**Kick-off memo: spot-welding robot arm**

Integrators who build car-body lines ask us for a floor-mounted six-axis industrial robot arm for spot welding, delivered with the gun's cables and hoses already carried on it. They lose shifts to lines that snag or wear through. We plan 1,200 a year. The control cabinet exists and is not part of this job.

**Needs**
- Payload 165 kg, with the gun's centre of mass up to 300 mm ahead of the tool face.
- Reach 2,702 mm, from the base's turning axis to the wrist centre.
- At least 100°/s on the three main axes and 150°/s on the wrist axes.
- Base turn of 320° in all. The wrist bends 100° each way with the lines fitted.
- Repeatability ±0.3 mm.
- Mass up to 1,250 kg with the lines. The fixed base covers no more than 1.2 × 1.0 m of floor.
- Spatter, dust and cooling water: IP54 for the body, IP67 for the wrist.
- ISO 10218-1. If control of the base turn is lost at full speed and load, the arm must be halted mechanically.
- A worn wrist is exchanged on the line within two hours.

**Interfaces**
- Tool face to ISO 9409-1-125-6-M10.
- Cabinet supply: 200 V servo power, 24 V for brakes.
- Gun lines: three 35 mm² single cores, one 12-core signal cable and six hoses of 12 mm outside diameter.

**Cost and works**
- Works cost up to 28,000 euros without the cabinet.
- We are a machinery works. Our gear shop cuts straight teeth only, and there is no money for moulds for plastic parts over 300 mm long.

# The design

## What the gun does to the arm at 2.7 m

I put the shoulder 325 mm ahead of the turning axis, with a 1,150 mm lower arm, a 300 mm elbow offset and a 1,225 mm forearm. With the lower arm 76° forward the reach is 325 + 1,150 sin 76° + √(300² + 1,225²) = 2,702 mm.

The gun's mass lies 225 + 300 = 525 mm ahead of the wrist centre. Worst cases at rest:
- **Shoulder:** 165 × 9.81 × 2.38 m = 3.85 kN m, about 4.4 for the arm itself (estimate), and 0.85 for the gun's overhang: 9.1 kN m.
- **Elbow:** 165 × 9.81 × 1.78 m = 2.9 kN m, plus about 0.9 for forearm and wrist.
- **Wrist bend:** 165 × 9.81 × 0.525 m = 0.85 kN m.

## Choices that settle the layout

| Question | Taken | Rejected, and why |
|---|---|---|
| Holding up the shoulder | Spring balancer, 3.1 kN m | Counterweight at 0.5 m: 630 kg, which breaks the mass limit. Motor alone: 44 N m at rest, where the largest gives 35, a fourth motor size against the cost aim |
| Elbow motor | On the elbow | On the turret with a parallel link: saves 18 kg, only 0.2 kN m at the shoulder, for another link and its joints |
| Wrist motors | Behind the elbow | Two 7 kg motors at the wrist add 0.17 kN m each at shoulder and elbow, and sit in the spatter |
| Slack in the gun's lines | Spring retractor over the elbow, 400 mm | A free loop with that slack hangs some 200 mm lower, into the work |

The balancer pulls on a pin 175 mm from the shoulder axis. Two nested springs, 84 and 22 N/mm, give 17.8 kN on a 175 mm lever at 76° forward. At 60° back they still give about 2.2 kN m, and upright they are nearly free. The motor holds most with the lower arm about 50° forward and the forearm stretched level: 7.9 kN m (estimate) less 1.5 from the springs is 6.4.

The lower arm is slotted for the balancer's rod end, which is still 6 mm clear when the bumper stops an overrun at 78°. With a slot some 10 mm shallower the arm would strike the loaded balancer at 76.7°, before the bumper acts.

## Six axes from three motor sizes

Each reducer is a bought cycloidal unit whose own main bearings carry the next link; at the bend a ball bearing on the far side helps.

| Axis | Motor N m × ratio | Rated / peak, N m | Needed at rest | Speed; motor rpm |
|---|---|---|---|---|
| 1 turret | 35 × 157 | 4,400 / 7,800 | none | 100°/s; 2,620 |
| 2 shoulder | 35 × 205 | 5,700 / 11,000 | 6,400 after balancer; 6,000 at full reach | 115°/s; 3,930 |
| 3 elbow | 28 × 193 | 4,300 / 9,300 | 3,800 | 125°/s; 4,020 |
| 4 roll | 9.5 × 130 | 1,000 / 2,400 | 900 with the head | 182°/s; 3,940 |
| 5 bend | 9.5 × 129 | 1,000 / 1,500 | 900 with the head | 175°/s; 3,770 |
| 6 flange | 9.5 × 87 | 660 / 1,000 | by the gun's side offset | 265°/s; 3,830 |

The motors allow 4,500 rpm. Axis 1 turns about 2,860 kg m² at full reach with the gun's overhang (estimate), so its peak torque reaches full speed in 0.6 s.

The elbow's peak tilts the roll reducer with about 8 kN m. Its taper rollers have load centres 94 mm apart: 8,000 / 0.094 = 85 kN, against 280 kN static. The same moment on the forearm's 154/135 mm section gives about 55 MPa.

## A wrist without motors

Bend runs through a spur pair, a hollow shaft, a 28:28 bevel pair and a 17:97 spur pair to its reducer. Flange runs through a spur pair, a 15 mm shaft inside the hollow one, small bevels, three side gears and a second bevel pair. The bevels have straight teeth, as our gear shop requires; shims set their mesh.

The hollow shaft is two like tubes joined by a sleeve at mid-span. A needle bearing there steadies the inner shaft. I estimate whirl at 4,000 rpm, against 2,870 in use. Both shafts slide in their rear gears, so they can grow with heat and leave with the wrist as one unit.

## Halting a runaway turret

A dog under the turret slides in a slot, which leaves the full ±180° free. Past that it swings a lever against a urethane buffer backed by a steel tube. The controller holds the turret to 100°/s. With the gun's overhang the arm then carries ½ × 2,860 × 1.745² = 4.4 kJ, or 5.4 with the motor still driving; at 125°/s it would be 6.8 and 7.8, more than the stop takes. The tube folds at about 160 kN over 37 mm, 5.9 kJ, and the buffer brings that to about 6.3. The tube is then renewed.

With the shoulder at peak, the base sees about 16 kN m (estimate). Over 0.78 m to the foot's front edge, that is 5 kN on each of the four rear M20 anchors.

## Getting the lines past six joints

All cables and hoses of the arm rise through a 90 mm tube on axis 1 and fill 47% of its 85 mm grommets. They have 850 mm free to twist, so 180° is 212° a metre; the cable is chosen for 360°.

The gun's hoses and signal cable climb the lower arm in a conduit held by seats whose ribs lock in its corrugations; the weld cores have a smaller conduit beside it. The hoses are coupled at the elbow, ahead of the retractor. Its spring presses with 86 to 320 N. At the flange a ball in a sleeve on a stalk lets the conduit turn and tilt.

## Iron to the elbow, aluminium beyond

A kilogram at the elbow costs 11 N m at the shoulder, and at the wrist 23. The lower arm stays iron because iron is over twice as stiff. The wrist head is iron too.

| Pieces | Material | Process at 1,200 a year | What it asks |
|---|---|---|---|
| Base, turret, lower arm, wrist head, balancer castings | Ductile iron | Sand cast, machined | Cores; 3 mm stock on most joint faces |
| Elbow housing, forearm, wrist adapter, wrist body, covers | Aluminium A356 | Sand cast, machined | T6 heat treatment |
| Gears | 16MnCr5 | Turned, hobbed or milled, hardened, ground | Open ends for broaches |
| Most wrist shafts, balancer rod | 42CrMo4 | Turned, ground | Bearings slide on from the ends |
| Motor plates | Aluminium 6061-T6 | Turned, milled | Pilots cut with the faces |
| Tool flange | Steel C45 | Turned, drilled, plated | |
| Guards, brackets, rings | Steel S235 | Laser cut, bent or rolled | Coated after welding |
| Conduit seats; balls and sleeve | PA6-GF30; PA6 | Injection moulded | Halves with draft |
| Retractor box, 1.04 m long | ABS | Vacuum formed | Moulds over 300 mm, for which there is no money: both halves must be folded from aluminium sheet instead |
| Retractor blocks | Acetal | Milled from plate | |

Motors with brakes and encoders, reducers, bearings, seals, bushes, connectors and the encoder battery are bought.

## Assembly and service

Base, stop, cable tube and first reducer come first, then turret, lower arm, balancer, elbow and forearm. The balancer goes in with the arm upright. The wrist is built on a bench with its long shafts and bolted to the forearm by 16 M8 screws. Its rear gears and motors go in from behind the elbow. Harness, guards and gun lines follow. A pilot centres each link on its reducer, and one dowel in a radial slot clocks it.

## Check against the brief

| Target | Verdict |
|---|---|
| 165 kg, 300 mm ahead | Met at the elbow. Wrist to be tested: 0.9 of 1.0 kN m rated, before the lines' pull. The retractor's 320 N at the sleeve, 0.34 m off the flange axis, can add 0.1 at the bend, which leaves nothing: a softer spring or a shorter stalk has to be worked out before release. The shoulder holds its worst load, 6.0 kN m at full reach and about 6.4 at 50° forward: 6,400 / 205 = 31 N m of the motor's 35, as friction doesn't burden it at rest. Lifting there takes 39 N m at 80% efficiency, above rated but well under peak; the motor's heat over a welding cycle is to be tested |
| Reach | Met, 2,702 mm |
| Speeds | Met: slowest main axis 100°/s, with the turret slowed for its stop; slowest wrist axis 175°/s |
| Base turn | Met, 360° |
| Wrist bend with lines | To be tested with the conduit on; the joint itself turns 130° each way |
| Lines that neither snag nor wear through | Not shown: their bends and rubbing over a welding cycle have to be worked out, then proved in an endurance run |
| ±0.3 mm | To be tested |
| 1,250 kg | Met by estimate, 1,010 to 1,100 kg; weigh the first arm |
| Floor area | Met, 1,023 × 808 mm |
| Tool face | Met in screws, dowels and pilots: bore 80 and rim 160 mm. The stalk's ring is clamped behind that rim, where the flange measures 176. A second screw circle of 92 mm would come within 1 mm of the bore, so there is none |
| Supply, gun lines | Met: 200 V motors with 24 V brakes; three 35 mm² cores, one 12-core cable and six 12 mm hoses |
| IP54 / IP67 | To be tested |
| Mechanical halt, ISO 10218-1 | To be tested. By the sums the stop takes 6.3 kJ, where the arm brings 4.4 at 100°/s, full reach and the gun's full overhang, or 5.4 with the motor driving. A motor that also drives before the stop adds 0.14 kJ a degree and uses up the rest within some 7°: the turret needs a speed watch that cuts the drive without the controller, or a stop for some 14 kJ, which the arm brings at the motor's full 4,500 rpm. The standard's other clauses aren't shown, and must be gone through together with the cabinet |
| Wrist exchange | To be tested |
| 28,000 euros | Not costed; three motor sizes and straight bevels serve it, but the sum must be drawn up before the design is released |
| No moulds over 300 mm | **Missed** by the retractor box. For halves of folded sheet, the round rear end, the stiffness without formed ribs and the added weight over the elbow have to be worked out |

Weak spots, the first two kept in bounds by the controller, the third still open:
- Beyond 110° of bend, with the flange between −90 and −135°, the stalk strikes the forearm. The controller bars that corner.
- With the lines fitted, roll and flange may turn 210° each way, but only 300° together.
- Thick spots in the lower arm, balancer head and bracket, and wrist head may hold shrinkage voids. First castings are to be cut up; where they show voids, the spot must be cored thinner or fed better.

Open points, which the model below doesn't show yet:
- Before release: a softer retractor spring or a shorter stalk; a speed watch or a stronger stop for the turret.
- Can follow separately: retractor box.

design.py (build123d, millimetres) builds the pieces and their assembly, and ends with product, the parts list, where each made piece names the folder of its shop programs. Its other words: bodies: what moves as one, the first standing still; joins: how the copies of a body hold; joints: a tree, each at 0 in the pose drawn; stops: copies that meet at the end of a range; loops: pins that close a linkage; couples: gears, screws, belts and cables; followers: pushed along until they touch; springs: their two ends; cables: drawn only; order: each copy with the way it comes from, and how far; show: about six seconds of the product at work; stands: false if it is held, hung or bolted down; mounted: what a wall, door or bench holds; slack: loose by nature, but captive; pushed: stays until it is moved on; yearly: how many are made in a year; spec: the ratings, loads, sizes and flows of such a product; drives: what moves each axis; tools: tool points with their payload. Part 1 of 6:

FILE: design.py
"""Six-axis spot-welding arm, 165 kg payload, 2,702 mm reach, with its dress pack."""

import math
from collections import defaultdict, namedtuple
from contextlib import contextmanager
from functools import cache

from build123d import *


# ---------------------------------------------------------------- links and pose
SHOULDER = (325, 650)  # axis 2: ahead of axis 1, above the floor
ARM_LENGTH = 1150
ELBOW_OFFSET = 300
FOREARM_LENGTH = 1225
TOOL_FACE = 225
LEAN = -52
ROLL = 24

WORLD = Location()
ARM = Pos(SHOULDER[0], 0, SHOULDER[1]) * Rot(0, LEAN, 0)  # z along the lower arm
ELBOW = ARM * Pos(0, 0, ARM_LENGTH) * Rot(0, -LEAN, 0)  # x along the forearm
GEAR_CASE = ELBOW * Pos(0, 0, ELBOW_OFFSET)
TOOL = GEAR_CASE * Pos(FOREARM_LENGTH, 0, 0)  # at the wrist centre, z up
WRIST = TOOL * Rot(ROLL, 0, 0)  # y along axis 5

# ---------------------------------------------------------------- fits and fasteners
STOCK = 3  # on cast faces that are machined
LEAD_IN = 0.8
PRESS = 0.05  # interference of a pin in a bored hole
# Only the ring of a bearing that turns is tight. The other slides in an H7 seat or on a g6 journal, so that no fitting force goes through the balls.
K5 = 0.01  # a turning journal stands so far over its bearing's bore
N7 = 0.02  # a turning seat, or a keyseat, is so much under size
G6 = 0.02  # a sliding journal is so much under size
RUNNING = 0.04  # play of a shaft, and of its key, that slide in service
BOND = 0.03  # room for retaining compound round an outer ring
SLIP = 0.06  # play of a spigot, taken off the shaft
PITCH = {3: 0.5, 4: 0.7, 5: 0.8, 6: 1, 8: 1.25, 10: 1.5, 12: 1.75, 16: 2, 24: 3, 30: 2}
CLEAR = {3: 3.4, 4: 4.5, 5: 5.5, 6: 6.6, 8: 9, 10: 11, 12: 13.5, 16: 17.5}
CAP_HEAD = {3: (5.5, 2.5), 4: (7, 3), 5: (8.5, 4), 6: (10, 5), 8: (13, 6), 10: (16, 8), 12: (18, 10), 16: (24, 14)}  # ISO 4762: head, key
CLINCH_HOLE, STANDOFF_HOLE = {4: 5.4, 6: 8.7}, {3: 4.2, 4: 7.1}  # for self-clinching nuts and standoffs
CORD, GLAND_WIDTH, GLAND_DEPTH = 2.5, 3.4, 1.9  # O-rings on faces: squeezed 24%, in a groove filled to 76%
Circlip = namedtuple("Circlip", "d thickness groove slot band lug")  # DIN 472 in a bore, DIN 471 on a shaft
CIRCLIP_15, CIRCLIP_20, CIRCLIP_40 = Circlip(15, 1, 14.3, 1.1, 2.2, 3.5), Circlip(20, 1.2, 19, 1.3, 2.6, 4), Circlip(40, 1.75, 37.5, 1.85, 4.4, 6)
CIRCLIP_32, CIRCLIP_42 = Circlip(32, 1.2, 33.7, 1.3, 3.2, 5.4), Circlip(42, 1.75, 44.5, 1.85, 4.1, 5.9)
Key = namedtuple("Key", "width height length sunk")  # DIN 6885 A
KEY_5, KEY_6, KEY_8, KEY_10 = Key(5, 5, 20, 3), Key(6, 6, 25, 3.5), Key(8, 7, 20, 4), Key(10, 8, 45, 5)
KEY_5_SHORT, KEY_6_SHORT, KEY_8_SHORT = Key(5, 5, 16, 3), Key(6, 6, 16, 3.5), Key(8, 7, 12, 4)
DOWELS = {6: ("Small dowel", 16), 10: ("Dowel", 24), 16: ("Large dowel", 40)}  # ISO 2338: piece, length
DOWEL_PLAY = 1  # each way along its slot
SHIM, SHIMS = 1, {15: ("Shim", 21), 20: ("Shim 20", 28), 40: ("Shim 40", 50)}  # DIN 988: piece, outside

# ---------------------------------------------------------------- motors and reducers
Motor = namedtuple("Motor", "name side corner circle screw spigot shaft reach length key plug kg rating")
M40_PLUG, M23_PLUG, M12_PLUG = 54, 26, 16  # outside of the round connectors
LARGE_MOTOR = Motor("Large motor", 180, 230, 200, 12, 114, 35, 70, 215, KEY_10, M40_PLUG, 26, "5.5 kW 35 N m")
ELBOW_MOTOR = Motor("Elbow motor", 150, 190, 168, 10, 110, 28, 55, 215, KEY_8, M40_PLUG, 18, "4.4 kW 28 N m")
WRIST_MOTOR = Motor("Wrist motor", 110, 146, 130, 8, 80, 19, 40, 150, KEY_6, M23_PLUG, 7, "2 kW 9.5 N m")
MOTOR_COLLAR = 6  # the shaft's shoulder stands so far off the flange
ENCODER_D, ENCODER_HEIGHT = 74, 30


def hub_bore(shaft):
    """A tight hub is twice its ground bore's tolerance under the shaft's size."""
    return shaft - next(tight for below, tight in ((18, 0.022), (30, 0.03), (80, 0.04), (180, 0.05)) if shaft < below)


def polar(radius, angle, centre=(0, 0)):
    return centre[0] + radius * math.cos(math.radians(angle)), centre[1] + radius * math.sin(math.radians(angle))


def ring(diameter, count, start=0.0, centre=(0, 0)):
    return tuple(polar(diameter / 2, start + 360 * k / count, centre) for k in range(count))


def clusters(angles, *rows):
    """Groups of bolts: each row is a radius and the angles from the group's middle."""
    return tuple(polar(radius, a + b) for a in angles for radius, *offsets in rows for b in offsets)


def grid(us, vs):
    return tuple((u, v) for u in us for v in vs)


def shifted(points, by):
    return tuple((u + by[0], v + by[1]) for u, v in points)


HUB_GROUPS, HEAD_GROUPS = (10, 130, 250), (35, 155, 275)
# output, body and flange diameters; the flange's front and back and the rear end, behind the output face; case bolts; output bolts; input gear; the dowels that clock the output
Reducer = namedtuple("Reducer", "name out body flange front back length bolt bolts screw screws sun bore ratio dowel dowels")
TURRET_REDUCER = Reducer("Turret reducer", 360, 392, 440, 45, 75, 105, 12, ring(416, 16, 11.25), 16, clusters((36, 144, 225, 285), (160, -11, 0, 11)), 136, 108, 37, 10, (polar(162, 255),))
SHOULDER_REDUCER = Reducer("Shoulder reducer", 290, 324, 370, 41, 65, 120, 12, ring(348, 18, 10), 16, clusters(HUB_GROUPS, (130, -24, -12, 0, 12, 24), (102, -8.5, 8.5)), 50, 35, 205, 10, (polar(120, 70),))
ELBOW_REDUCER = Reducer("Elbow reducer", 210, 246, 296, 50, 76, 115, 12, ring(272, 16, 11.25), 16, clusters(HEAD_GROUPS, (84, -19, 0, 19)), 40, 28, 193, 10, (polar(84, 95),))
# 1,500 N m rated. Forearm, wrist and payload tilt it with 3,200 N m at rest and 8,000 at the elbow's peak torque, so its main bearings are taper rollers, back to back:
# their load centres lie 94 apart, and the peak puts 85 kN on each, under a third of its static rating. At a mean of 4,500 N m they last 34 million turns.
ROLL_DOWEL_R = 89
ROLL_REDUCER = Reducer("Roll reducer", 196, 216, 250, 22, 50, 116, 8, ring(234, 18, 10), 8, ring(2 * ROLL_DOWEL_R, 18, 10), 76, 52, 49, 6, (polar(ROLL_DOWEL_R, 0),))
ROLL_BEARING = (158.75, 205.6, 23.8)  # L432349 / L432310: 138 kN dynamic, 280 kN static
ROLL_GREASE_R, ROLL_GREASE_ANGLE = 87, 40  # where the grease way from the discs leaves its output face
# 1,000 N m rated, 2,500 at most
BEND_REDUCER = Reducer("Bend reducer", 150, 176, 208, 54, 66, 68, 8, ring(191, 12, 15), 10, clusters((0, 120, 240), (49, -20, 0, 20)), 54, 0, 17, 10, (polar(46, 60),))
FLANGE_REDUCER = Reducer("Flange reducer", 118, 134, 160, 28, 42, 60, 6, ring(148, 12, 15), 8, clusters((30, 150, 210, 330), (50, -9, 9)), 28, 15, 65, 6, (polar(50, 75),))
BEND_PILOT, BEND_BOLT_SEAT = 118, 60  # the bend reducer's output spigot; its case bolts are sunk to this depth
Seal = namedtuple("Seal", "shaft outside width")  # DIN 3760 A
ROLL_SEAL, ADAPTER_SEAL, PIVOT_SEAL = Seal(30, 47, 7), Seal(40, 62, 7), Seal(50, 72, 8)
# each reducer's output face, along its axis
TURRET_FACE, SHOULDER_FACE, ELBOW_FACE, ROLL_FACE, BEND_FACE, FLANGE_FACE = 285, -160, -300, 217, 46, 205
# each motor's flange face
TURRET_MOTOR_FACE, SHOULDER_MOTOR_FACE, ELBOW_MOTOR_FACE, WRIST_MOTOR_FACE = 374, -20, -164, 28

# ---------------------------------------------------------------- gears
Gear = namedtuple("Gear", "module teeth width")
TURRET_PINION, TURRET_WHEEL = Gear(3, 21, 26), Gear(3, 89, 24)
ROLL_PINION, ROLL_WHEEL = Gear(2, 23, 14), Gear(2, 61, 14)
WRIST_PINION, WRIST_WHEEL = Gear(2, 36, 14), Gear(2, 48, 14)
CHEEK_PINION, CHEEK_WHEEL = Gear(2, 17, 16), Gear(2, 97, 14)
SIDE_GEAR = Gear(3, 19, 13)
LARGE_BEVEL, SMALL_BEVEL = Gear(2.5, 28, 10), Gear(2.5, 18, 9)
BACKLASH, BEVEL_BACKLASH = 0.05, 0.08  # off each gear's teeth; the five meshes of axis 6 together lose 1.2 minutes of arc at the flange
BEVEL_ADDENDUM, BEVEL_DEDENDUM = 0.8, 1.0


def centres(a, b):
    return a.module * (a.teeth + b.teeth) / 2


TURRET_MOTOR_AT = (0, centres(TURRET_PINION, TURRET_WHEEL))
WRIST_MOTOR_ANGLES = (90, 210, 330)  # roll, bend, flange
WRIST_MOTORS_AT = tuple(polar(centres(WRIST_PINION, WRIST_WHEEL), a) for a in WRIST_MOTOR_ANGLES)
APEX = -centres(CHEEK_PINION, CHEEK_WHEEL)  # where the nested bevel pairs meet, behind axis 5
CROSS, IDLER = (APEX, 0), (APEX / 2, 0)
SMALL_BEVEL_BACK, LARGE_BEVEL_BACK = 41, 48  # mounting distances
CROSS_BEARINGS, FLANGE_BEARINGS, CHEEK_BEARINGS = (SMALL_BEVEL_BACK, 61), (SMALL_BEVEL_BACK, 130), (LARGE_BEVEL_BACK, 83)  # from the apex, between a shoulder and a circlip
INNER_SHAFT_D, TUBE_D, TUBE_BORE, TUBE_SEAT, TUBE_FLATS = 15, 30, 18, 28, 24
Bearing = namedtuple("Bearing", "name bore outside width grams")
B6002, B6004, B6202 = Bearing("6002", 15, 32, 9, 30), Bearing("6004", 20, 42, 12, 69), Bearing("6202", 15, 35, 11, 45)
B6808, B6908, B6910 = Bearing("6808", 40, 52, 7, 33), Bearing("6908", 40, 62, 12, 112), Bearing("6910", 50, 72, 12, 132)
B6824, B6906, NEEDLES = Bearing("6824", 120, 150, 16, 540), Bearing("6906", 30, 47, 9, 50), Bearing("HK1516", 15, 21, 16, 15)

# ---------------------------------------------------------------- balancer
TRUNNION, BALANCER_Y = (-255, 650), -245
CRANK = (-175, 0)  # the pin on the lower arm
PIN_D, BUSH_D, BUSH_LENGTH, BUSH_FLANGE = 40, 44, 24, 2
PIN_AT = (ARM * Pos(CRANK[0], BALANCER_Y, CRANK[1])).position
TRUNNION_AT = Vector(TRUNNION[0], BALANCER_Y, TRUNNION[1])
BALANCER_SPAN = (PIN_AT - TRUNNION_AT).length
BALANCER = Pos(TRUNNION_AT) * Rot(0, math.degrees(math.atan2(PIN_AT.X - TRUNNION_AT.X, PIN_AT.Z - TRUNNION_AT.Z)), 0)  # z toward the pin


# ================================================================ features
def point(axis, uv, level):
    """A place across an axis (X: y, z; Y: x, z; Z: x, y), at a level along it."""
    u, v = uv[:2]
    return Vector(*{"X": (level, u, v), "Y": (u, level, v), "Z": (u, v, level)}[axis])


def facing(side, level, at=(0, 0), turn=0.0):
    """The place whose z points to a side such as "-Y"."""
    axis = side[1]
    plane = Plane(point(axis, at, level), x_dir=point(axis, (1, 0), 0), z_dir=point(axis, (0, 0), 1 if side[0] == "+" else -1))
    return Location(plane) * Rot(0, 0, turn)


def contour(corners, place, blended=False):
    """A closed wire through corners (u, v) or (u, v, fillet radius); blended corners are parabolas."""
    spots, runs, edges = [place(c) for c in corners], [], []
    for k, (corner, here) in enumerate(zip(corners, spots)):
        if len(corner) < 3 or not corner[2]:
            runs.append((here,))
            continue
        back, ahead = (spots[k - 1] - here).normalized(), (spots[(k + 1) % len(spots)] - here).normalized()
        half, radius = math.acos(back.dot(ahead)) / 2, corner[2]
        leg = radius / math.tan(half)
        runs.append((here + back * leg, here + (back + ahead).normalized() * (radius / math.sin(half) - radius), here + ahead * leg))
    for here, run, following in zip(spots, runs, runs[1:] + runs[:1]):
        if len(run) == 3:
            edges.append(Edge.make_bezier(run[0], here, run[2]) if blended else Edge.make_three_point_arc(*run))
        if (run[-1] - following[0]).length > 1e-6:
            edges.append(Edge.make_line(run[-1], following[0]))
    return Wire(edges)


def rectangle(u0, u1, v0, v1, radius=0):
    return [(u0, v0, radius), (u1, v0, radius), (u1, v1, radius), (u0, v1, radius)]


def pad(corners, a, b, axis="Z", mode=Mode.ADD):
    """Extrudes a sketch from level a to level b."""
    extrude(Face(contour(corners, lambda c: point(axis, c, a))), amount=abs(b - a), dir=point(axis, (0, 0), b - a).normalized(), mode=mode)


def spin(profile, axis="Z", at=(0, 0), mode=Mode.ADD, start=0.0, arc=360.0):
    """Revolves a sketch of (radius, level) corners."""
    sketch = Face(contour(profile, lambda c: point(axis, polar(c[0], start, at), c[1])))
    revolve(sketch, Axis(point(axis, at, 0), point(axis, (0, 0), -1 if axis == "Y" else 1)), arc, mode=mode)


def boss(d, a, b, axis="Z", at=((0, 0),), mode=Mode.ADD):
    """Cylinders from level a to level b."""
    add([Solid.make_cylinder(d / 2, abs(b - a), Plane(facing("+" + axis, min(a, b), p))) for p in at], mode=mode)


def bore(d, a, b, axis="Z", at=((0, 0),)):
    boss(d, a, b, axis, at, Mode.SUBTRACT)


def egg(first, r1, second, r2, level, axis):
    """The sketch round two circles."""
    way = math.degrees(math.atan2(second[1] - first[1], second[0] - first[0]))
    side = math.degrees(math.acos((r1 - r2) / math.dist(first, second)))
    a = [point(axis, polar(r1, way + t, first), level) for t in (side, 180, -side)]
    b = [point(axis, polar(r2, way + t, second), level) for t in (-side, 0, side)]
    return Face(Wire([Edge.make_three_point_arc(*a), Edge.make_line(a[2], b[0]), Edge.make_three_point_arc(*b), Edge.make_line(b[2], a[0])]))


def lobe(first, r1, second, r2, a, b, axis="Z", mode=Mode.ADD):
    extrude(egg(first, r1, second, r2, a, axis), amount=abs(b - a), dir=point(axis, (0, 0), b - a).normalized(), mode=mode)


# A machined feature runs along an axis from its top to its floor, at each place in "at". Kinds:
# face (a round face), flat (a rectangle between two corners), pocket, slot (between two centres), seat (an H7 bore with a lead-in),
# under (the back of a flange, outside "inner"), back (a counterbore cut through its hole), drill, jig (drilled in a jig), ream, spot (a spot face), tap,
# recess (for a circlip, in the bore "inner"), groove (for an O-ring, along one circle or round two, each given as u, v, radius). Elsewhere "inner" is open as cast.
Cut = namedtuple("Cut", "kind note axis d top floor at inner pitch", defaults=(((0, 0),), 0, 0))
DRILL_POINT, JIG_POINT = (math.tan(math.radians(90 - angle / 2)) / 2 for angle in (140, 118))  # of the diameter


def tap_drill(cut):
    """Diameter of a tapped hole's drill, and how far it goes past the thread; likewise for a reamed hole."""
    if cut.kind == "ream":
        return cut.d - (0.2 if cut.d < 13 else 0.5), 1
    pitch = cut.pitch or PITCH[cut.d]
    return round(cut.d - pitch + 0.001, 1), 2.5 * pitch


def gland(note, face, down, *circles):
    return Cut("groove", note, "Z", GLAND_WIDTH, face, face + down * GLAND_DEPTH, circles)


def round_gland(note, face, down, ring_bore, at=(0, 0), axis="Z"):
    return gland(note, face, down, (*at, (ring_bore + CORD) / 2))._replace(axis=axis)


def track(groove, grow, level):
    """The middle line of an O-ring's groove, moved outward by "grow"."""
    (u, v, r), *second = groove.at
    if second:
        return egg((u, v), r + grow, second[0][:2], second[0][2] + grow, level, "Z").outer_wire()
    return Wire.make_circle(r + grow, Plane(facing("+" + groove.axis, level, (u, v))))


def recess(clip, axis, level, out, at=(0, 0)):
    """The circlip's groove over a bearing whose outer face is at this level."""
    return Cut("recess", "circlip", axis, clip.groove, out * (level + clip.slot), out * level, (at,), clip.d)


def dowel_holes(d, axis, face, down, at):
    return Cut("ream", "dowels", axis, d, face, face + down * (DOWELS[d][1] / 2 + 1), at)


def dowel_slot(d, axis, face, down, at, centre=(0, 0)):
    """A pilot or a first dowel at the centre places the piece. This dowel only clocks it, in a slot of its own width that points at the centre"""
    way = math.degrees(math.atan2(at[1] - centre[1], at[0] - centre[0]))
    return dowel_holes(d, axis, face, down, ring(2 * DOWEL_PLAY, 2, way, at))._replace(kind="slot", note="dowel's slot")


Port = namedtuple("Port", "side face room at")  # a grease port: the side that it opens to, its plug's seat, and the level of the room that it reaches


def port_cuts(*ports):
    for (sign, axis), face, room, at in ports:
        out = 1 if sign == "+" else -1
        yield Cut("spot", "grease plug faces", axis, 16, face + out * 6, face, at)
        yield Cut("tap", "grease ports", axis, 10, face, face - out * 9, at, pitch=1)
        if abs(room - face) > 9:
            yield Cut("drill", "grease ways", axis, 6, face, room - out, at)


def drain_cuts(port):
    """For a grease pipe, whose taper thread seals by itself."""
    return Cut("tap", "grease port", "X", 10, port.face, port.face - 9, port.at, pitch=1), Cut("jig", "grease way", "X", 9, *port[1:])


def home_mark(axis, skin, down, at):
    """Drilled in a jig that sits on the link's pilot. It stands opposite the next link's when the axis is at zero"""
    return Cut("jig", "home mark", axis, 3, skin - down, skin + 2 * down, (at,))


def removed(cut):
    """The solids that a machined feature takes away."""
    r, top, floor, down = cut.d / 2, cut.top, cut.floor, math.copysign(1, cut.floor - cut.top)
    if cut.kind in ("flat", "slot"):
        (u0, v0), (u1, v1) = cut.at
        sketch = egg(cut.at[0], r, cut.at[1], r, top, cut.axis) if cut.kind == "slot" else Face(contour(rectangle(u0, u1, v0, v1, r), lambda c: point(cut.axis, c, top)))
        return [Solid.extrude(sketch, point(cut.axis, (0, 0), floor - top))]
    if cut.kind == "groove":
        return [Solid.extrude(Face(track(cut, r, top), [track(cut, -r, top)]), point(cut.axis, (0, 0), floor - top))]
    core = cut.inner / 2 if cut.kind == "under" else 0
    profile = [(core, top), (r, top), (r, floor), (core, floor)]
    if cut.kind == "seat":
        profile[1:2] = [(r + LEAD_IN, top), (r, top + down * LEAD_IN)]
    elif cut.kind in ("drill", "jig"):
        profile[3] = (0, floor + down * cut.d * (DRILL_POINT if cut.kind == "drill" else JIG_POINT))
    elif cut.kind in ("tap", "ream"):
        d, past = tap_drill(cut)
        profile[3:] = [(d / 2, floor), (d / 2, floor + down * past), (0, floor + down * (past + d * DRILL_POINT))]
    tool = Solid.revolve(Face(contour(profile, lambda c: point(cut.axis, (c[0], 0), c[1]))), 360, Axis((0, 0, 0), point(cut.axis, (0, 0), 1)))
    return [tool.moved(Location(point(cut.axis, p, 0))) for p in cut.at]


def machine(cuts, frame=WORLD):
    """Takes the machined features off the piece that is being built."""
    if cuts:
        add([solid.moved(frame) for cut in cuts for solid in removed(cut)], mode=Mode.SUBTRACT, clean=False)


def casting(skin, cores, cuts):
    """A cast piece: its outer body, less its cores, machined."""
    with BuildPart() as piece:
        add(skin, clean=False)
        for core in cores:
            add(core, mode=Mode.SUBTRACT, clean=False)
        machine(cuts)
    return piece.part


# A turned piece: steps of (diameter, from z, to z) outside and inside, from the low end up.
Turned = namedtuple("Turned", "outside inside", defaults=((),))
EDGE = 0.5  # chamfer on every turned edge


def stepped(steps, out):
    """The (radius, z) line of such steps, with each projecting edge chamfered; out is 1 outside and -1 in a bore."""
    line = []
    for k, (d, z0, z1) in enumerate(steps):
        r = d / 2
        before, after = (out * (d - steps[j][0]) / 2 if 0 <= j < len(steps) else 9 for j in (k - 1, k + 1))
        line += [(r - out * EDGE, z0), (r, z0 + EDGE)] if before > EDGE else [(r, z0)]
        line += [(r, z1 - EDGE), (r - out * EDGE, z1)] if after > EDGE else [(r, z1)]
    return line


def lathe(shape):
    outside = stepped(shape.outside, 1)
    inside = stepped(shape.inside, -1) or [(0, outside[0][1]), (0, outside[-1][1])]
    spin(outside + inside[::-1])


def turned(shape, cuts=()):
    with BuildPart() as piece:
        lathe(shape)
        machine(cuts)
    return piece.part


# Bent sheet: the line of one face across an axis (the metal lies to its left), from level a to level b. The inner radius is the thickness.
Folded = namedtuple("Folded", "axis line a b thickness")


def fold(sheet):
    t, near, far = sheet.thickness, [], []
    ways = [(Vector(*q) - Vector(*p)).normalized() for p, q in zip(sheet.line, sheet.line[1:])]
    for corner, before, after in zip(sheet.line, ways[:1] + ways, ways + ways[-1:]):
        left = Vector(-before.Y - after.Y, before.X + after.X) * (t / (1 + before.dot(after)))
        bend = before.cross(after).Z
        radii = (0, 0) if abs(bend) < 1e-6 else (2 * t, t) if bend > 0 else (t, 2 * t)
        near.append((*corner, radii[0]))
        far.append((corner[0] + left.X, corner[1] + left.Y, radii[1]))
    pad(near + far[::-1], sheet.a, sheet.b, sheet.axis)


def hexagon(flats):
    return ring(flats / math.cos(math.pi / 6), 6)


def circlip_groove(clip, level):
    """On a shaft, from this level up."""
    spin(rectangle(clip.groove / 2, clip.d / 2 + 1, level, level + clip.slot), mode=Mode.SUBTRACT)


def motor_screws(motor, at=(0, 0), turn=0):
    return ring(motor.circle, 4, 45 + turn, at)


# ================================================================ base
FOOT_HEIGHT, COLUMN_R = 32, 228
FOOT_CORNER = [(372, 205, 150), (434, 348, 30), (372, 408, 30), (205, 352, 150)]
ANCHORS = tuple((sx * x, sy * y) for x, y in ((372, 305), (322, 350)) for sx in (1, -1) for sy in (1, -1))  # eight M20 anchors
LEVELLERS = grid((-300, 300), (-272, 272))
GUARD_R, GUARD_TOP, GUARD_ARC = 338, 282, 156
GUARD_POSTS = ((0, 12), (90, 6), (-90, 6), (147, 6), (-147, 6))  # angle and width
GUARD_ANGLES, GUARD_LEVELS = (3, 90, 147), (68, 250)
POST_TOP = 302
DUCT_END, DUCT_HALF, DUCT_TOP, BOX_END, BOX_TOP = -352, 132, 283, -490, 330
HOOD_HALF, HOOD_SCREWS = DUCT_HALF + 4, grid((DUCT_END + 13,), (70, 160, 260))
HOOD_PAD = HOOD_HALF - 0.4  # the hood clears the cast duct, and is screwed to milled bosses
# The stop of axis 1, in a trough on the duct. The turret's dog swings a lever against a urethane buffer, which bears the drive's peak, 28 kN there, and springs back.
# In a runaway the tube behind the buffer folds at 160 kN, 120 at the dog, over 37 mm: 6.3 kJ with the buffer, where the loaded arm has 4.4 at full reach and the turret's 100 degrees a second, and 5.4 with the motor driving. It is then renewed
DOG_X, LEVER_PIVOT, BUFFER_LEVEL, LEVER_TOP = 368, 170, 260, 304
LEVER_PLATE, LEVER_HALF, LEVER_NOSE, LEVER_PIN = 25, 20, 14, (20, 70)
BUFFER_D, BUFFER_HEIGHT, BUFFER_STUD, BUFFER_SQUEEZE = 40, 15, 8, 0.3
TROUGH_END, TROUGH_CHEEK, TROUGH_WALL, TROUGH_R, WELL_HALF = 106, 22, 12, 32, 16
BASE_SEAT, BASE_FLOOR = TURRET_FACE - TURRET_REDUCER.back, 166
CABLE_TUBE_D, CABLE_TUBE_BORE, BUNDLE_D = 100, 90, 85  # the last is the bore of its grommets, of which cables and hoses fill 47%
TUBE_SEAL, TUBE_CORE = Seal(CABLE_TUBE_D, 120, 12), CABLE_TUBE_D - 2 * STOCK
BASE_CUTS = (
    Cut("flat", "sole", "Z", 0, -STOCK, 0, ((-500, -410), (440, 410))),
    Cut("face", "reducer flange", "Z", 2 * COLUMN_R + 4, BASE_SEAT + STOCK, BASE_SEAT, inner=386),
    Cut("seat", "reducer pilot", "Z", TURRET_REDUCER.body, BASE_SEAT, 178, inner=386),
    Cut("face", "cable tube flange", "Z", 140, BASE_FLOOR + STOCK, BASE_FLOOR, inner=TUBE_CORE),
    Cut("seat", "cable tube pilot", "Z", CABLE_TUBE_D, BASE_FLOOR, 147, inner=TUBE_CORE),
    Cut("tap", "reducer bolts", "Z", 12, BASE_SEAT, BASE_SEAT - 24, TURRET_REDUCER.bolts),
    Cut("flat", "top of the trough", "Z", 20, DUCT_TOP + STOCK, DUCT_TOP, ((-DOG_X - 50, -DUCT_HALF - 8), (-DOG_X + 50, DUCT_HALF + 8))),
    *(Cut("flat", "crush tube's seat", "Z", 14, DUCT_TOP, BUFFER_LEVEL - 26, ((-DOG_X - 31, y), (-DOG_X + 31, y + 16))) for y in (-TROUGH_END, TROUGH_END - 16)),
    Cut("drill", "anchor holes", "Z", 22, 0, FOOT_HEIGHT + 1, ANCHORS),
    Cut("tap", "levelling screws", "Z", 16, 0, FOOT_HEIGHT + 4, LEVELLERS),
)
BASE_TOOLING = Cut("drill", "tooling holes", "Z", 9, FOOT_HEIGHT, 14, tuple(polar(290, s * a) for a in (22, 66, 108, 130) for s in (1, -1)))
EARTH_SCREWS, EARTH_PAD = grid((-455,), (34, 78, 116)), FOOT_HEIGHT + 3  # a bare, spot-faced boss for each earth lead
DUCT_FLOOR, DUCT_CLIP = FOOT_HEIGHT + 2, (-300, 0)
LEVER_PIN_END = -DOG_X - WELL_HALF - TROUGH_WALL
EARTH_FACES = Cut("spot", "earth bosses", "Z", 22, EARTH_PAD + STOCK, EARTH_PAD, EARTH_SCREWS)
HOOD_FACES = tuple(Cut("face", "hood bosses", "Y", 20, s * (HOOD_PAD + STOCK), s * HOOD_PAD, HOOD_SCREWS) for s in (1, -1))
BASE_JIG_CUTS = (
    *(cut for s in (1, -1) for cut in (
        Cut("tap", "hood screws", "Y", 6, s * HOOD_PAD, s * (HOOD_PAD - 12), HOOD_SCREWS),
        Cut("jig", "crush tube's screw", "Y", CLEAR[BUFFER_STUD], s * (TROUGH_END + TROUGH_CHEEK), s * (TROUGH_END - 1), ((-DOG_X, BUFFER_LEVEL),)))),
    Cut("tap", "earth screws", "Z", 6, EARTH_PAD, EARTH_PAD - 14, EARTH_SCREWS),
    Cut("ream", "lever pin", "X", LEVER_PIN[0], LEVER_PIN_END, LEVER_PIN_END + LEVER_PIN[1] + 2, ((0, LEVER_PIVOT),)),
    Cut("drill", "clip screw", "Z", CLEAR[6], 16, DUCT_FLOOR + 1, (DUCT_CLIP,)),
)
# Grease goes in at the turret's deck, down through the reducer, and out at the floor of its sump, behind the far half of the drum guard
SUMP_DRAIN, SUMP_FRAME = Port("+X", COLUMN_R + 8, 186, ((0, 170),)), Rot(0, 0, 112.5)
GUARD_HOLES = tuple((s * a, z) for s in (1, -1) for a in GUARD_ANGLES for z in GUARD_LEVELS)
GUARD_TAP = Cut("tap", "guard screws", "X", 6, GUARD_R, GUARD_R - 16)


def lever_well(grow):
    """The room in which the stop lever swings, under the trough."""
    floor = LEVER_PIVOT - LEVER_HALF - STOCK - grow
    return [(-64 - grow, BUFFER_LEVEL), (-44 - grow, floor, 6 + grow), (44 + grow, floor, 6 + grow), (64 + grow, BUFFER_LEVEL)]


@cache
def base_skin():
    quarter = FOOT_CORNER
    side = quarter + [(-x, y, r) for x, y, r in quarter[::-1]]
    side[-1] = (*side[-1][:2], 60)
    side += [(-372, HOOD_HALF + 8, 20), (BOX_END - 4, HOOD_HALF + 8, 10)]
    with BuildPart() as skin:
        pad(side + [(x, -y, r) for x, y, r in side[::-1]], -STOCK, FOOT_HEIGHT)
        fillet(skin.edges().group_by(Axis.Z)[-1], 6)
        spin([(0, 20), (COLUMN_R + 30, 20), (COLUMN_R + 30, FOOT_HEIGHT), (COLUMN_R + 3, FOOT_HEIGHT, 12), (COLUMN_R, BASE_SEAT + STOCK), (0, BASE_SEAT + STOCK)])
        for angle, width in GUARD_POSTS:  # ribs that end in posts for the drum guard
            spin([(220, 20), (GUARD_R - 6, 20), (GUARD_R - 6, 255), (314, 255), (312, POST_TOP), (300, POST_TOP), (292, 247), (240, 195), (220, 195)], start=angle - 1.5, arc=3)
            spin(rectangle(GUARD_R - 14, GUARD_R, 20, 262), start=angle - width / 2, arc=width)
        for angle in (43, -43):  # gussets toward the front feet
            spin([(220, 20), (330, 20), (330, 45), (235, 190), (220, 190)], start=angle - 1.5, arc=3)
        pad(rectangle(-116, 116, 10, 146, 8), DUCT_END, -180, "X")  # cable duct
        pad(rectangle(-DUCT_HALF, DUCT_HALF, 10, DUCT_TOP + STOCK), DUCT_END, DUCT_END + 26, "X")
        cheek, wall = TROUGH_END + TROUGH_CHEEK, TROUGH_R + TROUGH_WALL
        pad([(-cheek, DUCT_TOP + STOCK), (-cheek, BUFFER_LEVEL - wall, 16), (cheek, BUFFER_LEVEL - wall, 16), (cheek, DUCT_TOP + STOCK)], -DOG_X - wall, -DOG_X + wall, "X")
        pad(lever_well(TROUGH_WALL - 1), LEVER_PIN_END, DUCT_END, "X")
        boss(14, -HOOD_PAD - STOCK, HOOD_PAD + STOCK, "Y", HOOD_SCREWS)
        boss(18, FOOT_HEIGHT - 1, EARTH_PAD + STOCK, at=EARTH_SCREWS)
        add(Solid.make_cylinder(13, 20, Plane(SUMP_FRAME * facing("-X", SUMP_DRAIN.face, *SUMP_DRAIN.at))))
    return skin.part


@cache
def base_cores():
    with BuildPart() as cores:
        spin([(0, -40), (214, -40), (210, 150, 16), (TUBE_CORE / 2, 150), (TUBE_CORE / 2, BASE_FLOOR + STOCK), (66, BASE_FLOOR + STOCK), (68, 164), (193, 164, 6), (193, 250), (0, 250)])
        pad(rectangle(-102, 102, DUCT_FLOOR, 135, 14), DUCT_END - 40, -120, "X")
        spin([(240, -40), (338, -40), (335, 16, 8), (243, 16, 8)])  # relief under the foot plate
        pad(rectangle(-DOG_X - TROUGH_R, -DOG_X + TROUGH_R, BUFFER_LEVEL - TROUGH_R, DUCT_TOP + 40, 5), STOCK - TROUGH_END, TROUGH_END - STOCK, "Y")
        pad(lever_well(0), -DOG_X - WELL_HALF, -DOG_X + WELL_HALF, "X")
        pad(rectangle(22, 42, 148, 170, 6), -DOG_X, DUCT_END + 40, "X")  # the trough drains into the drum
    return cores.solids()


@cache
def make_base():
    with BuildPart() as hole:  # one radial tapped hole for the guard
        d, past = tap_drill(GUARD_TAP)
        boss(GUARD_TAP.d, GUARD_TAP.floor, GUARD_R + 1, "X")
        spin([(0, GUARD_R), (d / 2, GUARD_R), (d / 2, GUARD_TAP.floor - past), (0, GUARD_TAP.floor - past - JIG_POINT * d)], "X")
    with BuildPart() as base:
        add(casting(base_skin(), base_cores(), (BASE_TOOLING, *BASE_CUTS, EARTH_FACES, *HOOD_FACES, *BASE_JIG_CUTS)))
        add([hole.part.moved(Pos(0, 0, z) * Rot(0, 0, a)) for a, z in GUARD_HOLES], mode=Mode.SUBTRACT)
        machine(drain_cuts(SUMP_DRAIN), SUMP_FRAME)
    return base.part


CRUSH_D, CRUSH_WALL, CRUSH_CAP = 45, 4, 8
CRUSH_LENGTH = TROUGH_END - LEVER_HALF - BUFFER_HEIGHT + BUFFER_SQUEEZE - 2 * CRUSH_CAP
CRUSH_CAP_CUTS = (Cut("tap", "stud or screw", "Z", BUFFER_STUD, CRUSH_CAP, -3),)


@cache
def make_stop_lever():
    top = LEVER_TOP - LEVER_PIVOT
    side = [(LEVER_HALF, -LEVER_HALF, LEVER_HALF - 2), (LEVER_HALF, top - 26, 10), (LEVER_NOSE, top - 18, 6), (LEVER_NOSE, top, 2)]
    with BuildPart() as lever:
        pad(side + [(-u, v, r) for u, v, r in side[::-1]], 0, LEVER_PLATE)
        bore(LEVER_PIN[0] + 0.5, 0, LEVER_PLATE)
    return lever.part


@cache
def make_crush_tube():
    return tube(CRUSH_D, CRUSH_D - 2 * CRUSH_WALL, 0, CRUSH_LENGTH)


@cache
def make_crush_tube_cap():
    with BuildPart() as cap:
        boss(CRUSH_D, 0, CRUSH_CAP)
        machine(CRUSH_CAP_CUTS)
    return cap.part


@cache
def make_stop_buffer():
    with BuildPart() as buffer:
        spin(shank(BUFFER_STUD, CRUSH_CAP) + [(BUFFER_D / 2, 0), (BUFFER_D / 2, BUFFER_HEIGHT, 3), (0, BUFFER_HEIGHT)])
    return buffer.part


@cache
def make_lever_pin():
    return turned(Turned(((LEVER_PIN[0], 0, LEVER_PIN[1]),)))


# ================================================================ turret
TURRET_R, TURRET_TOP = 345, 340
CUP_R, CUP_RIM, CUP_BACK, ARC_R = 235, -117, 8, 272  # the rim is milled 5 mm off the lower arm's cast hub
UPRIGHT = (-60, 45)
SHOULDER_SEAT = SHOULDER_FACE + SHOULDER_REDUCER.back
TURRET_BOLT_SEAT = 322
INPUT_CORE = 58  # the cored way of the shoulder's input gear
BRACKET_FACE, BRACKET_PAD = -64, (TRUNNION[0] - 78, TRUNNION[0] + 124)
BRACKET_BOLTS, BRACKET_DOWELS = (shifted(grid(xs, zs), (TRUNNION[0], 0)) for xs, zs in (((-58, 58, 105), (370, 404)), ((-26, 82), (387,))))
INNER_TRUNNION_FACE = -86.5
SHOULDER_PLUGS = (polar(140, 90, SHOULDER), polar(140, 270, SHOULDER))
TURRET_PLUGS = ((-45, -112), (45, -112))
SHOULDER_DRAIN, DRAIN_FRAME = Port("+X", 271, 164, ((-53, 0),)), Pos(SHOULDER[0], 0, SHOULDER[1]) * Rot(0, 36, 0)
PINION_FLOOR = TURRET_FACE + 10  # cored; it leaves 8 mm over the O-ring's groove
GEAR_ROOM_TOP, TUBE_SEAL_SEAT, CENTRE_BOSS_TOP = 328, 359, 366
DOG_D, DOG_PLAY, DOG_BLOCK, DOG_BLOCK_FRONT, DOG_BLOCK_HALF = 34, 37, (306, 350), 398, 72  # the dog slides in its slot, so that it meets the stop lever half a degree past 180 each way
CLIP_POSTS, CLIP_POST_TOP = ((25, -200), (175, 160)), 380  # for the arm's harness, and for the cables of motors 1 and 2
DECK_TOOLING = Cut("drill", "tooling holes", "Z", 9, 306, 326, ring(636, 4, 45))
EQUIPMENT_PAD = grid((-45, 45), (560, 610))
SEAT_SPAN, TURRET_SEAT, HARNESS_GUARD_SCREWS = 44, (-232, 110), grid((-55, 25), (-250,))
TURRET_HUB_GLAND, TURRET_MOTOR_GLAND = round_gland("reducer's O-ring", TURRET_FACE, 1, 290), round_gland("motor's O-ring", TURRET_MOTOR_FACE, -1, 122, TURRET_MOTOR_AT)
TURRET_CUTS = (
    Cut("face", "hub", "Z", 392, 274, 277, inner=278),
    Cut("seat", "reducer pilot", "Z", TURRET_REDUCER.out, 277, TURRET_FACE, inner=284),
    dowel_slot(TURRET_REDUCER.dowel, "Z", TURRET_FACE, 1, *TURRET_REDUCER.dowels),
    Cut("seat", "centre gear's upper bearing", "Z", B6824.outside, GEAR_ROOM_TOP, GEAR_ROOM_TOP + B6824.width, inner=132),
    Cut("seat", "cable tube seal", "Z", TUBE_SEAL.outside, TUBE_SEAL_SEAT - TUBE_SEAL.width, TUBE_SEAL_SEAT, inner=106),
    Cut("flat", "stop block", "Z", 10, DOG_BLOCK[0] - STOCK, DOG_BLOCK[0], ((DOG_X - 22, -DOG_BLOCK_HALF - 6), (DOG_BLOCK_FRONT + 6, DOG_BLOCK_HALF + 6))),
    Cut("slot", "dog's slot", "Z", DOG_D, DOG_BLOCK[0], DOG_BLOCK[1] + 2, grid((DOG_X,), (-DOG_PLAY, DOG_PLAY))),
    Cut("tap", "clip studs", "Z", 6, CLIP_POST_TOP, CLIP_POST_TOP - 10, CLIP_POSTS),
    Cut("flat", "motor pad", "Z", 20, TURRET_MOTOR_FACE + STOCK, TURRET_MOTOR_FACE, shifted(((-96, -94), (96, 96)), TURRET_MOTOR_AT)),
    Cut("seat", "motor pilot", "Z", LARGE_MOTOR.spigot, TURRET_MOTOR_FACE, TURRET_MOTOR_FACE - 5, (TURRET_MOTOR_AT,), 78),
    Cut("tap", "motor screws", "Z", 12, TURRET_MOTOR_FACE, TURRET_MOTOR_FACE - 21, motor_screws(LARGE_MOTOR, TURRET_MOTOR_AT)),
    Cut("drill", "reducer bolts", "Z", CLEAR[16], TURRET_FACE, TURRET_TOP + 1, TURRET_REDUCER.screws),
    Cut("back", "bolt heads", "Z", 26, TURRET_BOLT_SEAT, TURRET_TOP + 1, TURRET_REDUCER.screws, CLEAR[16]),
    Cut("spot", "grease plug faces", "Z", 18, TURRET_TOP + 1, TURRET_TOP - 1, TURRET_PLUGS),
    Cut("tap", "grease ports", "Z", 10, TURRET_TOP - 1, GEAR_ROOM_TOP - 3, TURRET_PLUGS, pitch=1),
    Cut("tap", "dress pack screws", "Z", 6, TURRET_TOP, TURRET_TOP - 12, HARNESS_GUARD_SCREWS + shifted(grid((0,), (-SEAT_SPAN, SEAT_SPAN)), TURRET_SEAT)),
    Cut("face", "shoulder rim", "Y", 2 * CUP_R + 6, CUP_RIM - STOCK, CUP_RIM, (SHOULDER,), 376),
    Cut("pocket", "reducer flange", "Y", 374, SHOULDER_SEAT - STOCK, SHOULDER_SEAT, (SHOULDER,), 318),
    Cut("seat", "reducer pilot", "Y", SHOULDER_REDUCER.body, SHOULDER_SEAT, -66, (SHOULDER,), 318),
    Cut("tap", "reducer bolts", "Y", 12, SHOULDER_SEAT, SHOULDER_SEAT + 24, shifted(SHOULDER_REDUCER.bolts, SHOULDER)),
    Cut("face", "trunnion boss", "Y", 110, INNER_TRUNNION_FACE - STOCK, INNER_TRUNNION_FACE, (TRUNNION,)),
    Cut("seat", "trunnion bush", "Y", BUSH_D, INNER_TRUNNION_FACE, INNER_TRUNNION_FACE + 40, (TRUNNION,), 38),
    Cut("flat", "bracket pad", "Y", 20, BRACKET_FACE - STOCK, BRACKET_FACE, ((BRACKET_PAD[0] - 6, 354), (BRACKET_PAD[1] + 6, 426))),
    Cut("tap", "bracket bolts", "Y", 16, BRACKET_FACE, BRACKET_FACE + 27, BRACKET_BOLTS),
    dowel_holes(16, "Y", BRACKET_FACE, 1, BRACKET_DOWELS),
    Cut("pocket", "motor face", "Y", 310, SHOULDER_MOTOR_FACE + STOCK, SHOULDER_MOTOR_FACE, (SHOULDER,), INPUT_CORE),
    Cut("seat", "motor pilot", "Y", LARGE_MOTOR.spigot, SHOULDER_MOTOR_FACE, SHOULDER_MOTOR_FACE - 5, (SHOULDER,), INPUT_CORE),
    Cut("seat", "input seal", "Y", 68, SHOULDER_MOTOR_FACE - 5, -35, (SHOULDER,), INPUT_CORE),
    Cut("tap", "motor screws", "Y", 12, SHOULDER_MOTOR_FACE, -42, motor_screws(LARGE_MOTOR, SHOULDER)),
    Cut("tap", "grease ports", "Y", 10, SHOULDER_MOTOR_FACE, -41, SHOULDER_PLUGS, pitch=1),
    Cut("flat", "equipment pads", "Y", 20, UPRIGHT[1] + 9, UPRIGHT[1] + 6, ((-70, 535), (70, 635))),
    Cut("tap", "equipment holes", "Y", 12, UPRIGHT[1] + 6, UPRIGHT[1] - 19, EQUIPMENT_PAD),
    Cut("tap", "limit dog holes", "Y", 16, CUP_BACK, -28, tuple(polar(253, a, SHOULDER) for a in range(0, 136, 15))),
    TURRET_HUB_GLAND,
    TURRET_MOTOR_GLAND,
)
TURRET_JIG_CUTS = (Cut("tap", "shipping bracket hole", "X", 16, 318, 302, ((-30, 368),)),
                   home_mark("X", DOG_BLOCK_FRONT, -1, (0, 316)),  # over the drum guard's seam
                   home_mark("X", SHOULDER[0] + CUP_R, -1, (CUP_RIM + 8, SHOULDER[1])))


@cache
def turret_skin():
    with BuildPart() as upright:
        pad([(-336, 316), (-336, 428, 14), (-240, 445, 40), (-335, 705, 55), (-170, 715, 200), (130, 760), SHOULDER, (336, 440), (318, 396, 30), (318, 316),
             (205, 316), (205, 420, 25), (90, 480, 60), (-105, 480, 70), (-120, 316)], *UPRIGHT, "Y")
        flanks = upright.edges().group_by(Axis.Y)
        fillet([e for e in flanks[0] + flanks[-1] if e.center().Z > 320 and math.dist((e.center().X, e.center().Z), SHOULDER) > 150], 8)
    with BuildPart() as skin:
        spin([(0, 274), (192, 274), (197, 322, 8), (286, 322, 6), (293, 308), (296, 306), (328, 306), (331, 303), (333, 296), (TURRET_R - 2, 296), (TURRET_R, 298),
              (TURRET_R, 322, 9), (306, 324, 6), (299, TURRET_TOP, 6), (0, TURRET_TOP)])
        add(upright.part)
        spin([(0, CUP_RIM - STOCK), (CUP_R, CUP_RIM - STOCK), (CUP_R, CUP_BACK), (0, CUP_BACK)], "Y", SHOULDER)
        spin([(CUP_R - 10, -24), (ARC_R, -24, 4), (ARC_R, CUP_BACK, 4), (CUP_R - 10, CUP_BACK)], "Y", SHOULDER, start=-21, arc=166)  # flange for limit dogs
        pad(rectangle(350, 402, -22, 6, 6), 900, 962)  # lifting lug
        pad([(540, 630), (596, 630, 4), (598, 560, 80), (545, 492, 60), (470, 478)], -100, -20, "Y")  # forward stop
        pad([(150, 792), (96, 792, 4), (92, 700), (150, 700)], -100, -20, "Y")  # backward stop
        pad(rectangle(290, DOG_X, 6 - DOG_BLOCK_HALF, DOG_BLOCK_HALF - 6, 8), DOG_BLOCK[0], DOG_BLOCK[1] - 6)  # block of the axis 1 stop
        pad(rectangle(DOG_X - 21, DOG_BLOCK_FRONT, -DOG_BLOCK_HALF, DOG_BLOCK_HALF, 8), DOG_BLOCK[0] - STOCK, DOG_BLOCK[1])
        spin([(0, 330), (92, 330), (86, CENTRE_BOSS_TOP, 6), (0, CENTRE_BOSS_TOP)])  # over the centre gear's bearing
        boss(24, 330, CLIP_POST_TOP, at=CLIP_POSTS)
        add(Solid.make_cylinder(12, 50, Plane(DRAIN_FRAME * facing("-X", SHOULDER_DRAIN.face, *SHOULDER_DRAIN.at))))
        pad(rectangle(-92, 92, TURRET_MOTOR_AT[1] - 91, TURRET_MOTOR_AT[1] + 92, 16), 330, TURRET_MOTOR_FACE + STOCK)
        boss(104, 281, 330, at=(TURRET_MOTOR_AT,))
        boss(100, INNER_TRUNNION_FACE - STOCK, -40, "Y", (TRUNNION,))
        pad(rectangle(*BRACKET_PAD, 356, 420, 12), BRACKET_FACE - STOCK, -40, "Y")
        for x in (-45, 45):  # equipment pads
            pad(rectangle(x - 16, x + 16, 544, 626, 10), 36, UPRIGHT[1] + 9, "Y")
    return skin.part


@cache
def turret_cores():
    with BuildPart() as hollow:  # inside the upright
        pad([(-322, 344, 8), (-322, 416, 8), (-222, 434, 50), (-314, 692, 40), (-168, 701, 200), (88, 738, 10), (76, 640, 200), (128, 486, 8), (80, 494, 40), (-118, 494, 80), (-132, 344, 8)], -47, 32, "Y")
        pad(rectangle(-340, -110, 330, 422, 10), -50, -26, "Y", Mode.SUBTRACT)
        boss(84, 0, 110, "Y", ((-150, 590), (-215, 392)))
        boss(38, -130, 0, "Y", (TRUNNION,))
        boss(48, 0, 110, "Y", (TRUNNION,))
    with BuildPart() as cores:
        add(hollow.part)
        spin([(0, 240), (177, 240), (177, TURRET_FACE - STOCK), (142, TURRET_FACE - STOCK), (142, GEAR_ROOM_TOP, 4), (72, GEAR_ROOM_TOP),
              (72, 341), (66, 341), (66, 347), (57, 347), (57, TUBE_SEAL_SEAT - STOCK), (53, TUBE_SEAL_SEAT - STOCK), (53, 390), (0, 390)])  # gear room
        boss(78, PINION_FLOOR, 400, at=(TURRET_MOTOR_AT,))
        spin([(0, -160), (188, -160), (188, SHOULDER_SEAT - STOCK), (159, SHOULDER_SEAT - STOCK), (159, -72), (165, -68), (165, -38), (INPUT_CORE / 2, -38), (INPUT_CORE / 2, -17), (158, -17), (162, -22), (180, -22, 6), (185, -54), (191, -60), (210, -60), (216, -54), (220, 110), (0, 110)], "Y", SHOULDER)
        pad(rectangle(222, 288, 352, 412, 16), -42, 110, "Y")  # pocket in the front leg
        add(DRAIN_FRAME * Solid.make_box(50, 30, 24, Plane((175, -70, -12))), mode=Mode.SUBTRACT)  # rib that carries the drain across the motor's recess
    return cores.solids()


@cache
def make_turret():
    with BuildPart() as turret:
        add(casting(turret_skin(), turret_cores(), (DECK_TOOLING, *TURRET_CUTS, *TURRET_JIG_CUTS)), clean=False)
        machine(drain_cuts(SHOULDER_DRAIN), DRAIN_FRAME)
    return turret.part


# ================================================================ lower arm
ARM_WALL, HUB_R, HUB_SIDE, HUB_FLOOR, HEAD_SIDE, HEAD_FLOOR, HEAD_OUT = 9, 232, -122, -185, -296, -325, -435
# along the arm; y of the outer side, the ridge and the inner side; x of the front at the outer side and at the ridge, and of the back likewise
ARM_ROWS = (
    (0, -335, -198, HUB_SIDE, 70, HUB_R, -70, -HUB_R),
    (115, -339, -208, -123, 128, 230, -78, -208),
    (230, -354, -242, -128, 166, 224, -74, -156),
    (345, -380, -280, -149, 166, 214, -58, -104),
    (460, -403, -308, -182, 146, 202, -46, -78),
    (575, -418, -329, -214, 122, 188, -45, -74),
    (690, -427, -346, -242, 101, 170, -51, -81),
    (805, -432, -361, -264, 86, 151, -63, -94),
    (920, HEAD_OUT, -378, -284, 82, 135, -78, -110),
    (1035, HEAD_OUT, -396, HEAD_SIDE, 92, 127, -94, -123),
    (ARM_LENGTH, HEAD_OUT, -408, HEAD_SIDE, 108, 126, -108, -126),
)
ELBOW_AT = (0, ARM_LENGTH)
HUB_DISC = [(0, HUB_FLOOR + 1), (84, HUB_FLOOR + 1), (70, HUB_FLOOR - 6, 12), (0, HUB_FLOOR - 6)]  # raised in the middle of the hub's floor
ROD_SLOT = (BALANCER_Y - 26, BALANCER_Y + 26)
PIN_LUG_FACE, PIN_SCREWS = -306, ring(62, 4, 45, CRANK)
BUMPER_AT = polar(265, 79)
ELBOW_BUMPER_AT, ELBOW_BUMPER_FACE = polar(198, -61, ELBOW_AT), -232  # the elbow's two lugs meet it 2 degrees past each end of the range
BUMPER_HEEL = tuple(polar(reach, 209, ELBOW_BUMPER_AT) for reach in (6, 62))  # its boss spreads in the line of the blow, from top to root
HEAD_RELIEF = HEAD_SIDE - 1  # milled, 3 mm off the elbow reducer's case
LOWER_PAD, LOWER_PAD_AT, UPPER_PAD = -398, (70, 330), -440
HEAD_PLUG = Port("-Y", UPPER_PAD, HEAD_OUT + ARM_WALL, shifted(((24, 16),), ELBOW_AT))  # it shuts the core's vent
LOWER_PAD_SCREWS, UPPER_PAD_SCREWS = grid((96,), (308, 352)), grid((62,), (675, 890))
ARM_TOOLING = (Cut("drill", "tooling holes", "Y", 9, HUB_FLOOR - 1, -130, (polar(178, -20), polar(178, -110))),
               Cut("drill", "tooling holes", "Y", 9, -225, -180, ((36, 560), (52, 476))))
BUMPER_TAP = Cut("tap", "bumper stud", "Y", 24, HUB_SIDE, HUB_SIDE - 34, (BUMPER_AT,))

ARM_JIG_CUTS = (BUMPER_TAP, Cut("tap", "bumper stud", "Y", BUMPER_TAP.d, ELBOW_BUMPER_FACE, ELBOW_BUMPER_FACE - 34, (ELBOW_BUMPER_AT,)),
                home_mark("X", HUB_R, -1, (HUB_SIDE - 14, 0)), home_mark("Z", ARM_LENGTH - ARM_ROWS[-1][-1], -1, (0, HEAD_SIDE - 14)))
ARM_CUTS = (
    Cut("pocket", "hub", "Y", 326, -150, SHOULDER_FACE + 4, inner=284),
    Cut("seat", "shoulder pilot", "Y", SHOULDER_REDUCER.out, SHOULDER_FACE + 4, SHOULDER_FACE, inner=150),
    Cut("drill", "shoulder bolts", "Y", CLEAR[16], SHOULDER_FACE, HUB_FLOOR - 4, SHOULDER_REDUCER.screws),
    Cut("pocket", "head", "Y", ELBOW_REDUCER.body + 12, HEAD_SIDE + STOCK, HEAD_RELIEF, (ELBOW_AT,), 100),
    Cut("seat", "elbow pilot", "Y", ELBOW_REDUCER.out, HEAD_RELIEF, ELBOW_FACE, (ELBOW_AT,), 100),
    Cut("drill", "elbow bolts", "Y", CLEAR[16], ELBOW_FACE, HEAD_FLOOR - 4, shifted(ELBOW_REDUCER.screws, ELBOW_AT)),
    Cut("face", "bumper boss", "Y", 56, HUB_SIDE + STOCK, HUB_SIDE, (BUMPER_AT,)),
    Cut("face", "elbow bumper boss", "Y", 72, ELBOW_BUMPER_FACE + STOCK, ELBOW_BUMPER_FACE, (ELBOW_BUMPER_AT,)),
    dowel_slot(SHOULDER_REDUCER.dowel, "Y", SHOULDER_FACE, -1, *SHOULDER_REDUCER.dowels),
    dowel_slot(ELBOW_REDUCER.dowel, "Y", ELBOW_FACE, -1, *shifted(ELBOW_REDUCER.dowels, ELBOW_AT), ELBOW_AT),
    *port_cuts(HEAD_PLUG),
    Cut("spot", "shoulder bolt heads", "Y", 26, HUB_FLOOR - STOCK, HUB_FLOOR, SHOULDER_REDUCER.screws),
    Cut("spot", "elbow bolt heads", "Y", 26, HEAD_FLOOR - STOCK, HEAD_FLOOR, shifted(ELBOW_REDUCER.screws, ELBOW_AT)),
    Cut("pocket", "pin lug", "Y", 92, PIN_LUG_FACE - STOCK, PIN_LUG_FACE, (CRANK,), 34),
    Cut("seat", "balancer pin", "Y", PIN_D, PIN_LUG_FACE, -194, (CRANK,), 34),
    Cut("tap", "pin screws", "Y", 6, PIN_LUG_FACE, PIN_LUG_FACE + 14, PIN_SCREWS),
    Cut("pocket", "lower bracket pad", "Y", 140, LOWER_PAD - STOCK, LOWER_PAD, (LOWER_PAD_AT,)),
    Cut("tap", "lower bracket screws", "Y", 8, LOWER_PAD, LOWER_PAD + 15, LOWER_PAD_SCREWS),
    Cut("face", "upper bracket pads", "Y", 44, UPPER_PAD - STOCK, UPPER_PAD, UPPER_PAD_SCREWS),
    Cut("tap", "upper bracket screws", "Y", 8, UPPER_PAD, UPPER_PAD + 28, UPPER_PAD_SCREWS),
)


def arm_section(row, wall, half=False):
    z, out, ridge, inner, front_out, front, back_out, back = row
    corners = [(front_out - wall / 2, out + wall, 22 - wall), (front - wall, ridge + wall / 3, 26 - wall), (front - wall, inner - wall, 8)]
    rear = [(0, inner - wall), (0, out + wall)] if half else [(back + wall, inner - wall, 8), (back + wall, ridge + wall / 3, 26 - wall), (back_out + wall / 2, out + wall, 22 - wall)]
    return Face(contour(corners + rear, lambda c: Vector(c[0], c[1], z), blended=True))


def arm_body(wall):
    """The arm lofted through its rows, closed by half a turn of the end section round each joint."""
    middle = Solid.make_loft([arm_section(row, wall).outer_wire() for row in ARM_ROWS])
    hub = Solid.revolve(arm_section(ARM_ROWS[0], wall, True), 180, Axis.Y)
    head = Solid.revolve(arm_section(ARM_ROWS[-1], wall, True), 180, Axis((0, 0, ARM_LENGTH), (0, -1, 0)))
    sides = [f for part in (hub, middle, head) for f in part.faces() if not (f.geom_type == GeomType.PLANE and abs(f.normal_at().Z) > 0.99)]
    return Solid(Shell(sides))


@cache
def lower_arm_skin():
    with BuildPart() as bosses:
        spin([(0, -343), (46, -343), (47, -340), (51, -340), (52, -343), (63, -343, 8), (65, -296, 6), (0, -296)], "Y")  # ear on axis 2, with a ring groove round its pad
        lobe(CRANK, 42, (-60, 0), 50, PIN_LUG_FACE - STOCK, -190, "Y")  # lug of the balancer pin
        spin([(0, UPPER_PAD - STOCK), (46, UPPER_PAD - STOCK, 6), (52, HEAD_OUT + 4), (0, HEAD_OUT + 4)], "Y", ELBOW_AT)
        boss(52, HUB_SIDE + STOCK, HUB_SIDE - 18, "Y", (BUMPER_AT,))
        loft([egg(ELBOW_BUMPER_AT, 27, BUMPER_HEEL[0], 25, ELBOW_BUMPER_FACE + STOCK, "Y"), egg(ELBOW_BUMPER_AT, 30, BUMPER_HEEL[1], 16, HEAD_SIDE - 6, "Y")], ruled=True)
        spin([(0, UPPER_PAD), (18, UPPER_PAD, 4), (24, -400), (0, -400)], "Y", (80, 995))  # spare pad under the head
        pad(rectangle(16, 124, 286, 374, 12), LOWER_PAD - STOCK, -360, "Y")
        boss(38, UPPER_PAD - STOCK, -418, "Y", UPPER_PAD_SCREWS)
    with BuildPart() as skin:
        add(arm_body(0), clean=False)
        add(bosses.part, clean=False)
    return skin.part
